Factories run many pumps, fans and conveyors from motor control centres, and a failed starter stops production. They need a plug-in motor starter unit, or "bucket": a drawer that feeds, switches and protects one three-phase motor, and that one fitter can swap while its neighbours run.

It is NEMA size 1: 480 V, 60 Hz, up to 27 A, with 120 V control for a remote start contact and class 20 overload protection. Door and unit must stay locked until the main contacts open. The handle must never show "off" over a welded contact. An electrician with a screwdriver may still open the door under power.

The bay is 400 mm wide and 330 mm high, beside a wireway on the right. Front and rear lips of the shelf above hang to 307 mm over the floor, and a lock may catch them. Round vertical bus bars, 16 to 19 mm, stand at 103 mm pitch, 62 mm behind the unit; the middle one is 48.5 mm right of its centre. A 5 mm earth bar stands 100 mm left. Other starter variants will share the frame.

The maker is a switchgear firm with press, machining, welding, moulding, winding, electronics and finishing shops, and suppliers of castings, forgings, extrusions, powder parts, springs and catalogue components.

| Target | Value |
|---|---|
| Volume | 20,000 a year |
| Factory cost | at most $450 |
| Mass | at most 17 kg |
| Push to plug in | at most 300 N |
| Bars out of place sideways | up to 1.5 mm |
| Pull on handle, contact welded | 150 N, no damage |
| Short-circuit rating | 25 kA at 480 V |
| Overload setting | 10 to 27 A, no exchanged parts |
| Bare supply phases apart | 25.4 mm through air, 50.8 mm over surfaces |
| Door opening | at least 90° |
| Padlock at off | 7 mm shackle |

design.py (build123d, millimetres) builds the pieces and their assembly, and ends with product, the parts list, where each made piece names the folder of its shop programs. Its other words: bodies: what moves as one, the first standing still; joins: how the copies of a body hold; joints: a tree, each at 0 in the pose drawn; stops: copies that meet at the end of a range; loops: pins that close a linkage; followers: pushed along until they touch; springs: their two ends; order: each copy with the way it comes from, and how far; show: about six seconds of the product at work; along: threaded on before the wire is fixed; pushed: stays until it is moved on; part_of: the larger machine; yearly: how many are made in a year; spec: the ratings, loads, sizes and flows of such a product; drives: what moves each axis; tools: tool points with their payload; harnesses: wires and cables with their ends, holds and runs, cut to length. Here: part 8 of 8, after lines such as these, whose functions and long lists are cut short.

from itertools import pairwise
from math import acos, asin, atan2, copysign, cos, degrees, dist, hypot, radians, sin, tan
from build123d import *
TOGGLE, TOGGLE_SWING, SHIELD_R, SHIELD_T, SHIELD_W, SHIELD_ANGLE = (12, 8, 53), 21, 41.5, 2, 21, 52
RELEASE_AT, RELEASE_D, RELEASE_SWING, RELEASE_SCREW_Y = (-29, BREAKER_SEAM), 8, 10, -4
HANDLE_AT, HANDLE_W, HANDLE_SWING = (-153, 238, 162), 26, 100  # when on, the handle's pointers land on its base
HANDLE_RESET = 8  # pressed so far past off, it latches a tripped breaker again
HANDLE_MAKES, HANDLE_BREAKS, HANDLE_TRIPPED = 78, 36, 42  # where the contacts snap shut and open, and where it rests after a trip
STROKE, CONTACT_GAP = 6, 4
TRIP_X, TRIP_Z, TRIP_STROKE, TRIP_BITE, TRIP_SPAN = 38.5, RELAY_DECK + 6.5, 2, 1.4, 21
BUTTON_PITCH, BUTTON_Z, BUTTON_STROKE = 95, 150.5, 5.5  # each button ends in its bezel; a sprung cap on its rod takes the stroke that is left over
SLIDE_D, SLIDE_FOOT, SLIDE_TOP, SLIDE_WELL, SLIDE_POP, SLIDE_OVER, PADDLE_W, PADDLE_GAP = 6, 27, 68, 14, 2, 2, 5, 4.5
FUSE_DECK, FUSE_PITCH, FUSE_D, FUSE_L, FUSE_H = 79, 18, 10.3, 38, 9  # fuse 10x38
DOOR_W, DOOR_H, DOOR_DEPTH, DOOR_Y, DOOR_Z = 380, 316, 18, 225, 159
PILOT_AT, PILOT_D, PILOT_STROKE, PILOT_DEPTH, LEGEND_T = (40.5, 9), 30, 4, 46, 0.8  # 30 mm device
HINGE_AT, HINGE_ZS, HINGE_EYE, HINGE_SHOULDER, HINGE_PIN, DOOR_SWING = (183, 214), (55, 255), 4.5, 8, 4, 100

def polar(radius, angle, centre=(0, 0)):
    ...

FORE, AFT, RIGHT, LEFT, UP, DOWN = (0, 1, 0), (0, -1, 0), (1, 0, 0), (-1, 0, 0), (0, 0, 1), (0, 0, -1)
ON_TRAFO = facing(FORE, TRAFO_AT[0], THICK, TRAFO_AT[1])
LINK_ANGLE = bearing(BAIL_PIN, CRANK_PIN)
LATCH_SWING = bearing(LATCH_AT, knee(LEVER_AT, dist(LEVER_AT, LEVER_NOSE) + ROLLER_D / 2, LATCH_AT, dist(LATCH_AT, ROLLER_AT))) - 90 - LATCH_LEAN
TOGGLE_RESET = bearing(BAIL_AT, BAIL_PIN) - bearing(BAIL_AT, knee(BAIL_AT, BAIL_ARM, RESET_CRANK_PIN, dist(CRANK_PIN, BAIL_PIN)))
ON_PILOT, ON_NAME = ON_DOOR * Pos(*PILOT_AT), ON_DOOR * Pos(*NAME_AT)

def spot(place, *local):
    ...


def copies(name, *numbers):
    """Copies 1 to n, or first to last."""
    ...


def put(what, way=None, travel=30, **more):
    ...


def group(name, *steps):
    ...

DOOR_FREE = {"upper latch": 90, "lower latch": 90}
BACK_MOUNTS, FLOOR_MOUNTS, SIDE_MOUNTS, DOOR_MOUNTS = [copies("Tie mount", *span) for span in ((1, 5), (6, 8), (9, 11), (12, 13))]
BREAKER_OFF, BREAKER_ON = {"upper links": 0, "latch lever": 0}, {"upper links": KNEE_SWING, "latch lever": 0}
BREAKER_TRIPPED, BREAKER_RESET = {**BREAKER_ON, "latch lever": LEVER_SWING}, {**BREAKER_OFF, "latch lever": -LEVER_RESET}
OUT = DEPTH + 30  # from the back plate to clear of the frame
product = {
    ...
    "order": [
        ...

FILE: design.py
        put(copies("Frame washer", 7, 12), LEFT, 20), put(copies("Post screw", 6), LEFT, 20),
        put("Drive link-1", (0, *polar(1, LINK_ANGLE)), OUT), *[put(copy, LEFT) for copy in ("Bail screw-3", "Link eccentric-1", "Mounting washer-15", "Eccentric screw-1")],

        group(
            "door", put("Door-1"), put([*copies("Door leaf", 3), "Door catch-1", "Door finger-1", "Earth stud-1", "Mount stud-7"], AFT),
            put(copies("Button bezel", 2), FORE), put(copies("Bezel nut", 2), AFT), put(copies("Button spring", 2), FORE),
            put(copies("Button rod", 2), FORE, 160), put(copies("Rod clip", 2), RIGHT, 15),
            put(["Reset cap spring-1", "Test cap spring-1"], AFT), put(copies("Rod cap", 2), AFT), put(copies("Cap pin", 2), RIGHT, 15),
            put(["Stop button body-1", "Stop button cap-1"], AFT, 40), put("Legend plate-1", FORE), put("Ring nut-1", FORE),
            put("Name plate-1", FORE), put(copies("Name screw", 2), FORE), put(["Name card-1", "Unit tag-1"], FORE),
            put(DOOR_MOUNTS, AFT), put(copies("Latch stud", 2), FORE, 40), put(copies("Latch spring", 2), AFT, 40),
        ),
        put("@door", FORE, 220), put(copies("Hinge pin", 2), path=[[0, 0, 10], [0, -40, 0]]), put("Hinge pin-3", path=[[0, 0, 30], [0, -100, 0], [-260, 0, 0]]),
        put(copies("Hinge clip", 3), LEFT, 15),
        # The loom is clipped to the hung door and earthed there
        *[put(copy, path=[[0, -100, 0], [-320, 0, 0]]) for copy in ("Loop clip-2", "Frame washer-25", "Mount nut-7")],
        *[put(copy, path=[[0, -100, 0], [0, 0, -35], [-320, 0, 0]]) for copy in ("Door earth lug-1", "Conical washer-12", "Earth nut-1")],
        put("Latch pawl-1", path=[[0, -5, 0], [0, 0, 45]]), put("Latch pawl-2", path=[[0, -30, 0], [-45, 0, 0]]),
        put(copies("Frame washer", 20, 21), AFT), put(copies("Pawl screw", 2), AFT),
    ],

    "show": [
        {"move": DOOR_FREE, "seconds": 0.3},
        {"move": {"door": DOOR_SWING}, "seconds": 1},  # the handle pawl drops and bars the handle
        {"move": {"unit latch": 90, "dial": 90, "setting dial": 110}, "seconds": 0.6},
        {"move": {"door": 0}, "seconds": 0.8},
        {"move": dict.fromkeys(DOOR_FREE, 0), "seconds": 0.3},
        {"move": {"handle": HANDLE_MAKES}, "seconds": 0.5},
        {"move": {"handle": HANDLE_SWING, **BREAKER_ON}, "seconds": 0.15},  # the breaker snaps shut
        {"move": {"contactor": STROKE}, "seconds": 0.1},
        {"move": {"stop button": PILOT_STROKE, "contactor": 0}, "seconds": 0.2},
        {"move": {"stop button": 0, "handle": HANDLE_BREAKS}, "seconds": 0.4},
        {"move": BREAKER_OFF, "seconds": 0.1},  # and open
        {"move": {"handle": 0}, "seconds": 0.2},
        {"move": {"handle": HANDLE_MAKES}, "seconds": 0.5},
        {"move": {"handle": HANDLE_SWING, **BREAKER_ON}, "seconds": 0.15},
        {"move": {"contactor": STROKE}, "seconds": 0.2},
        {"move": {"trip": TRIP_STROKE}, "seconds": 0.1},  # an overload drops the contactor
        {"move": {"reset slide": SLIDE_POP, "contactor": 0}, "seconds": 0.1},
        {"move": {"reset slide": 0, "reset button": BUTTON_STROKE}, "seconds": 0.2},  # the button resets the overload relay
        {"move": {"trip": 0}, "seconds": 0.1},
        {"move": {"reset button": 0}, "seconds": 0.2},
        {"move": {"release": RELEASE_SWING, "release latch": LATCH_SWING}, "seconds": 0.1},  # a short circuit trips the breaker
        {"move": BREAKER_TRIPPED, "seconds": 0.1},
        {"move": {"handle": HANDLE_TRIPPED}, "seconds": 0.3},  # the toggle springs and its weight bring the handle down onto the lever's ramp
        {"move": {"handle": 8, **BREAKER_OFF}, "seconds": 0.4},  # pressed on, it resets the breaker
        {"move": {"handle": -HANDLE_RESET, **BREAKER_RESET, "release": 0, "release latch": 0}, "seconds": 0.2},
        {"move": {"handle": 0}, "seconds": 0.1},
        {"move": BREAKER_OFF, "seconds": 0.1},
    ],
    "spec": {
        "size": [DOOR_W, 360, 317],
        "grams": 13800,
        "volts": 480, "amps": 27, "hz": 60, "ka": 25, "watts_lost": 35, "cooling": "AN",
        "mates": [
            ["DIN rail-1", "DIN rail"], ["Power terminal-1", "DIN foot"], ["Primary fuse-1", "fuse 10x38"],
            ["Fuse block-1", "holder 10x38", spot(ON_TRAFO, 0, 0, FUSE_DECK + FUSE_H), UP], ["E core-1", "EI core 78"], ["Transformer bobbin-1", "EI bobbin 78"],
            *[[copy, "round vertical bus of 16 to 19"] for copy in copies("Stab jaw", 3)], ["Ground clip-1", "earth bus 5 thick"],
            ["Door-1", "30 hole", spot(ON_PILOT, 0, 0, 0), FORE],
        ],
        "loads": [{"on": "Stab cap-1", "newtons": 250, "way": FORE}, {"on": "Stab cap-1", "newtons": 120, "way": AFT}],  # onto the bus, and off it
        "work": [{"drive": "handle", "by": "hand", "out": "bail", "travel": 2 * TOGGLE_SWING + TOGGLE_RESET, "newtons": 2900}],  # 60 N at the toggle
        "swap": {"pull": FORE, "grip": "Handle post-1", "release": "unit latch", "live": False, "tools": True},
    },
}
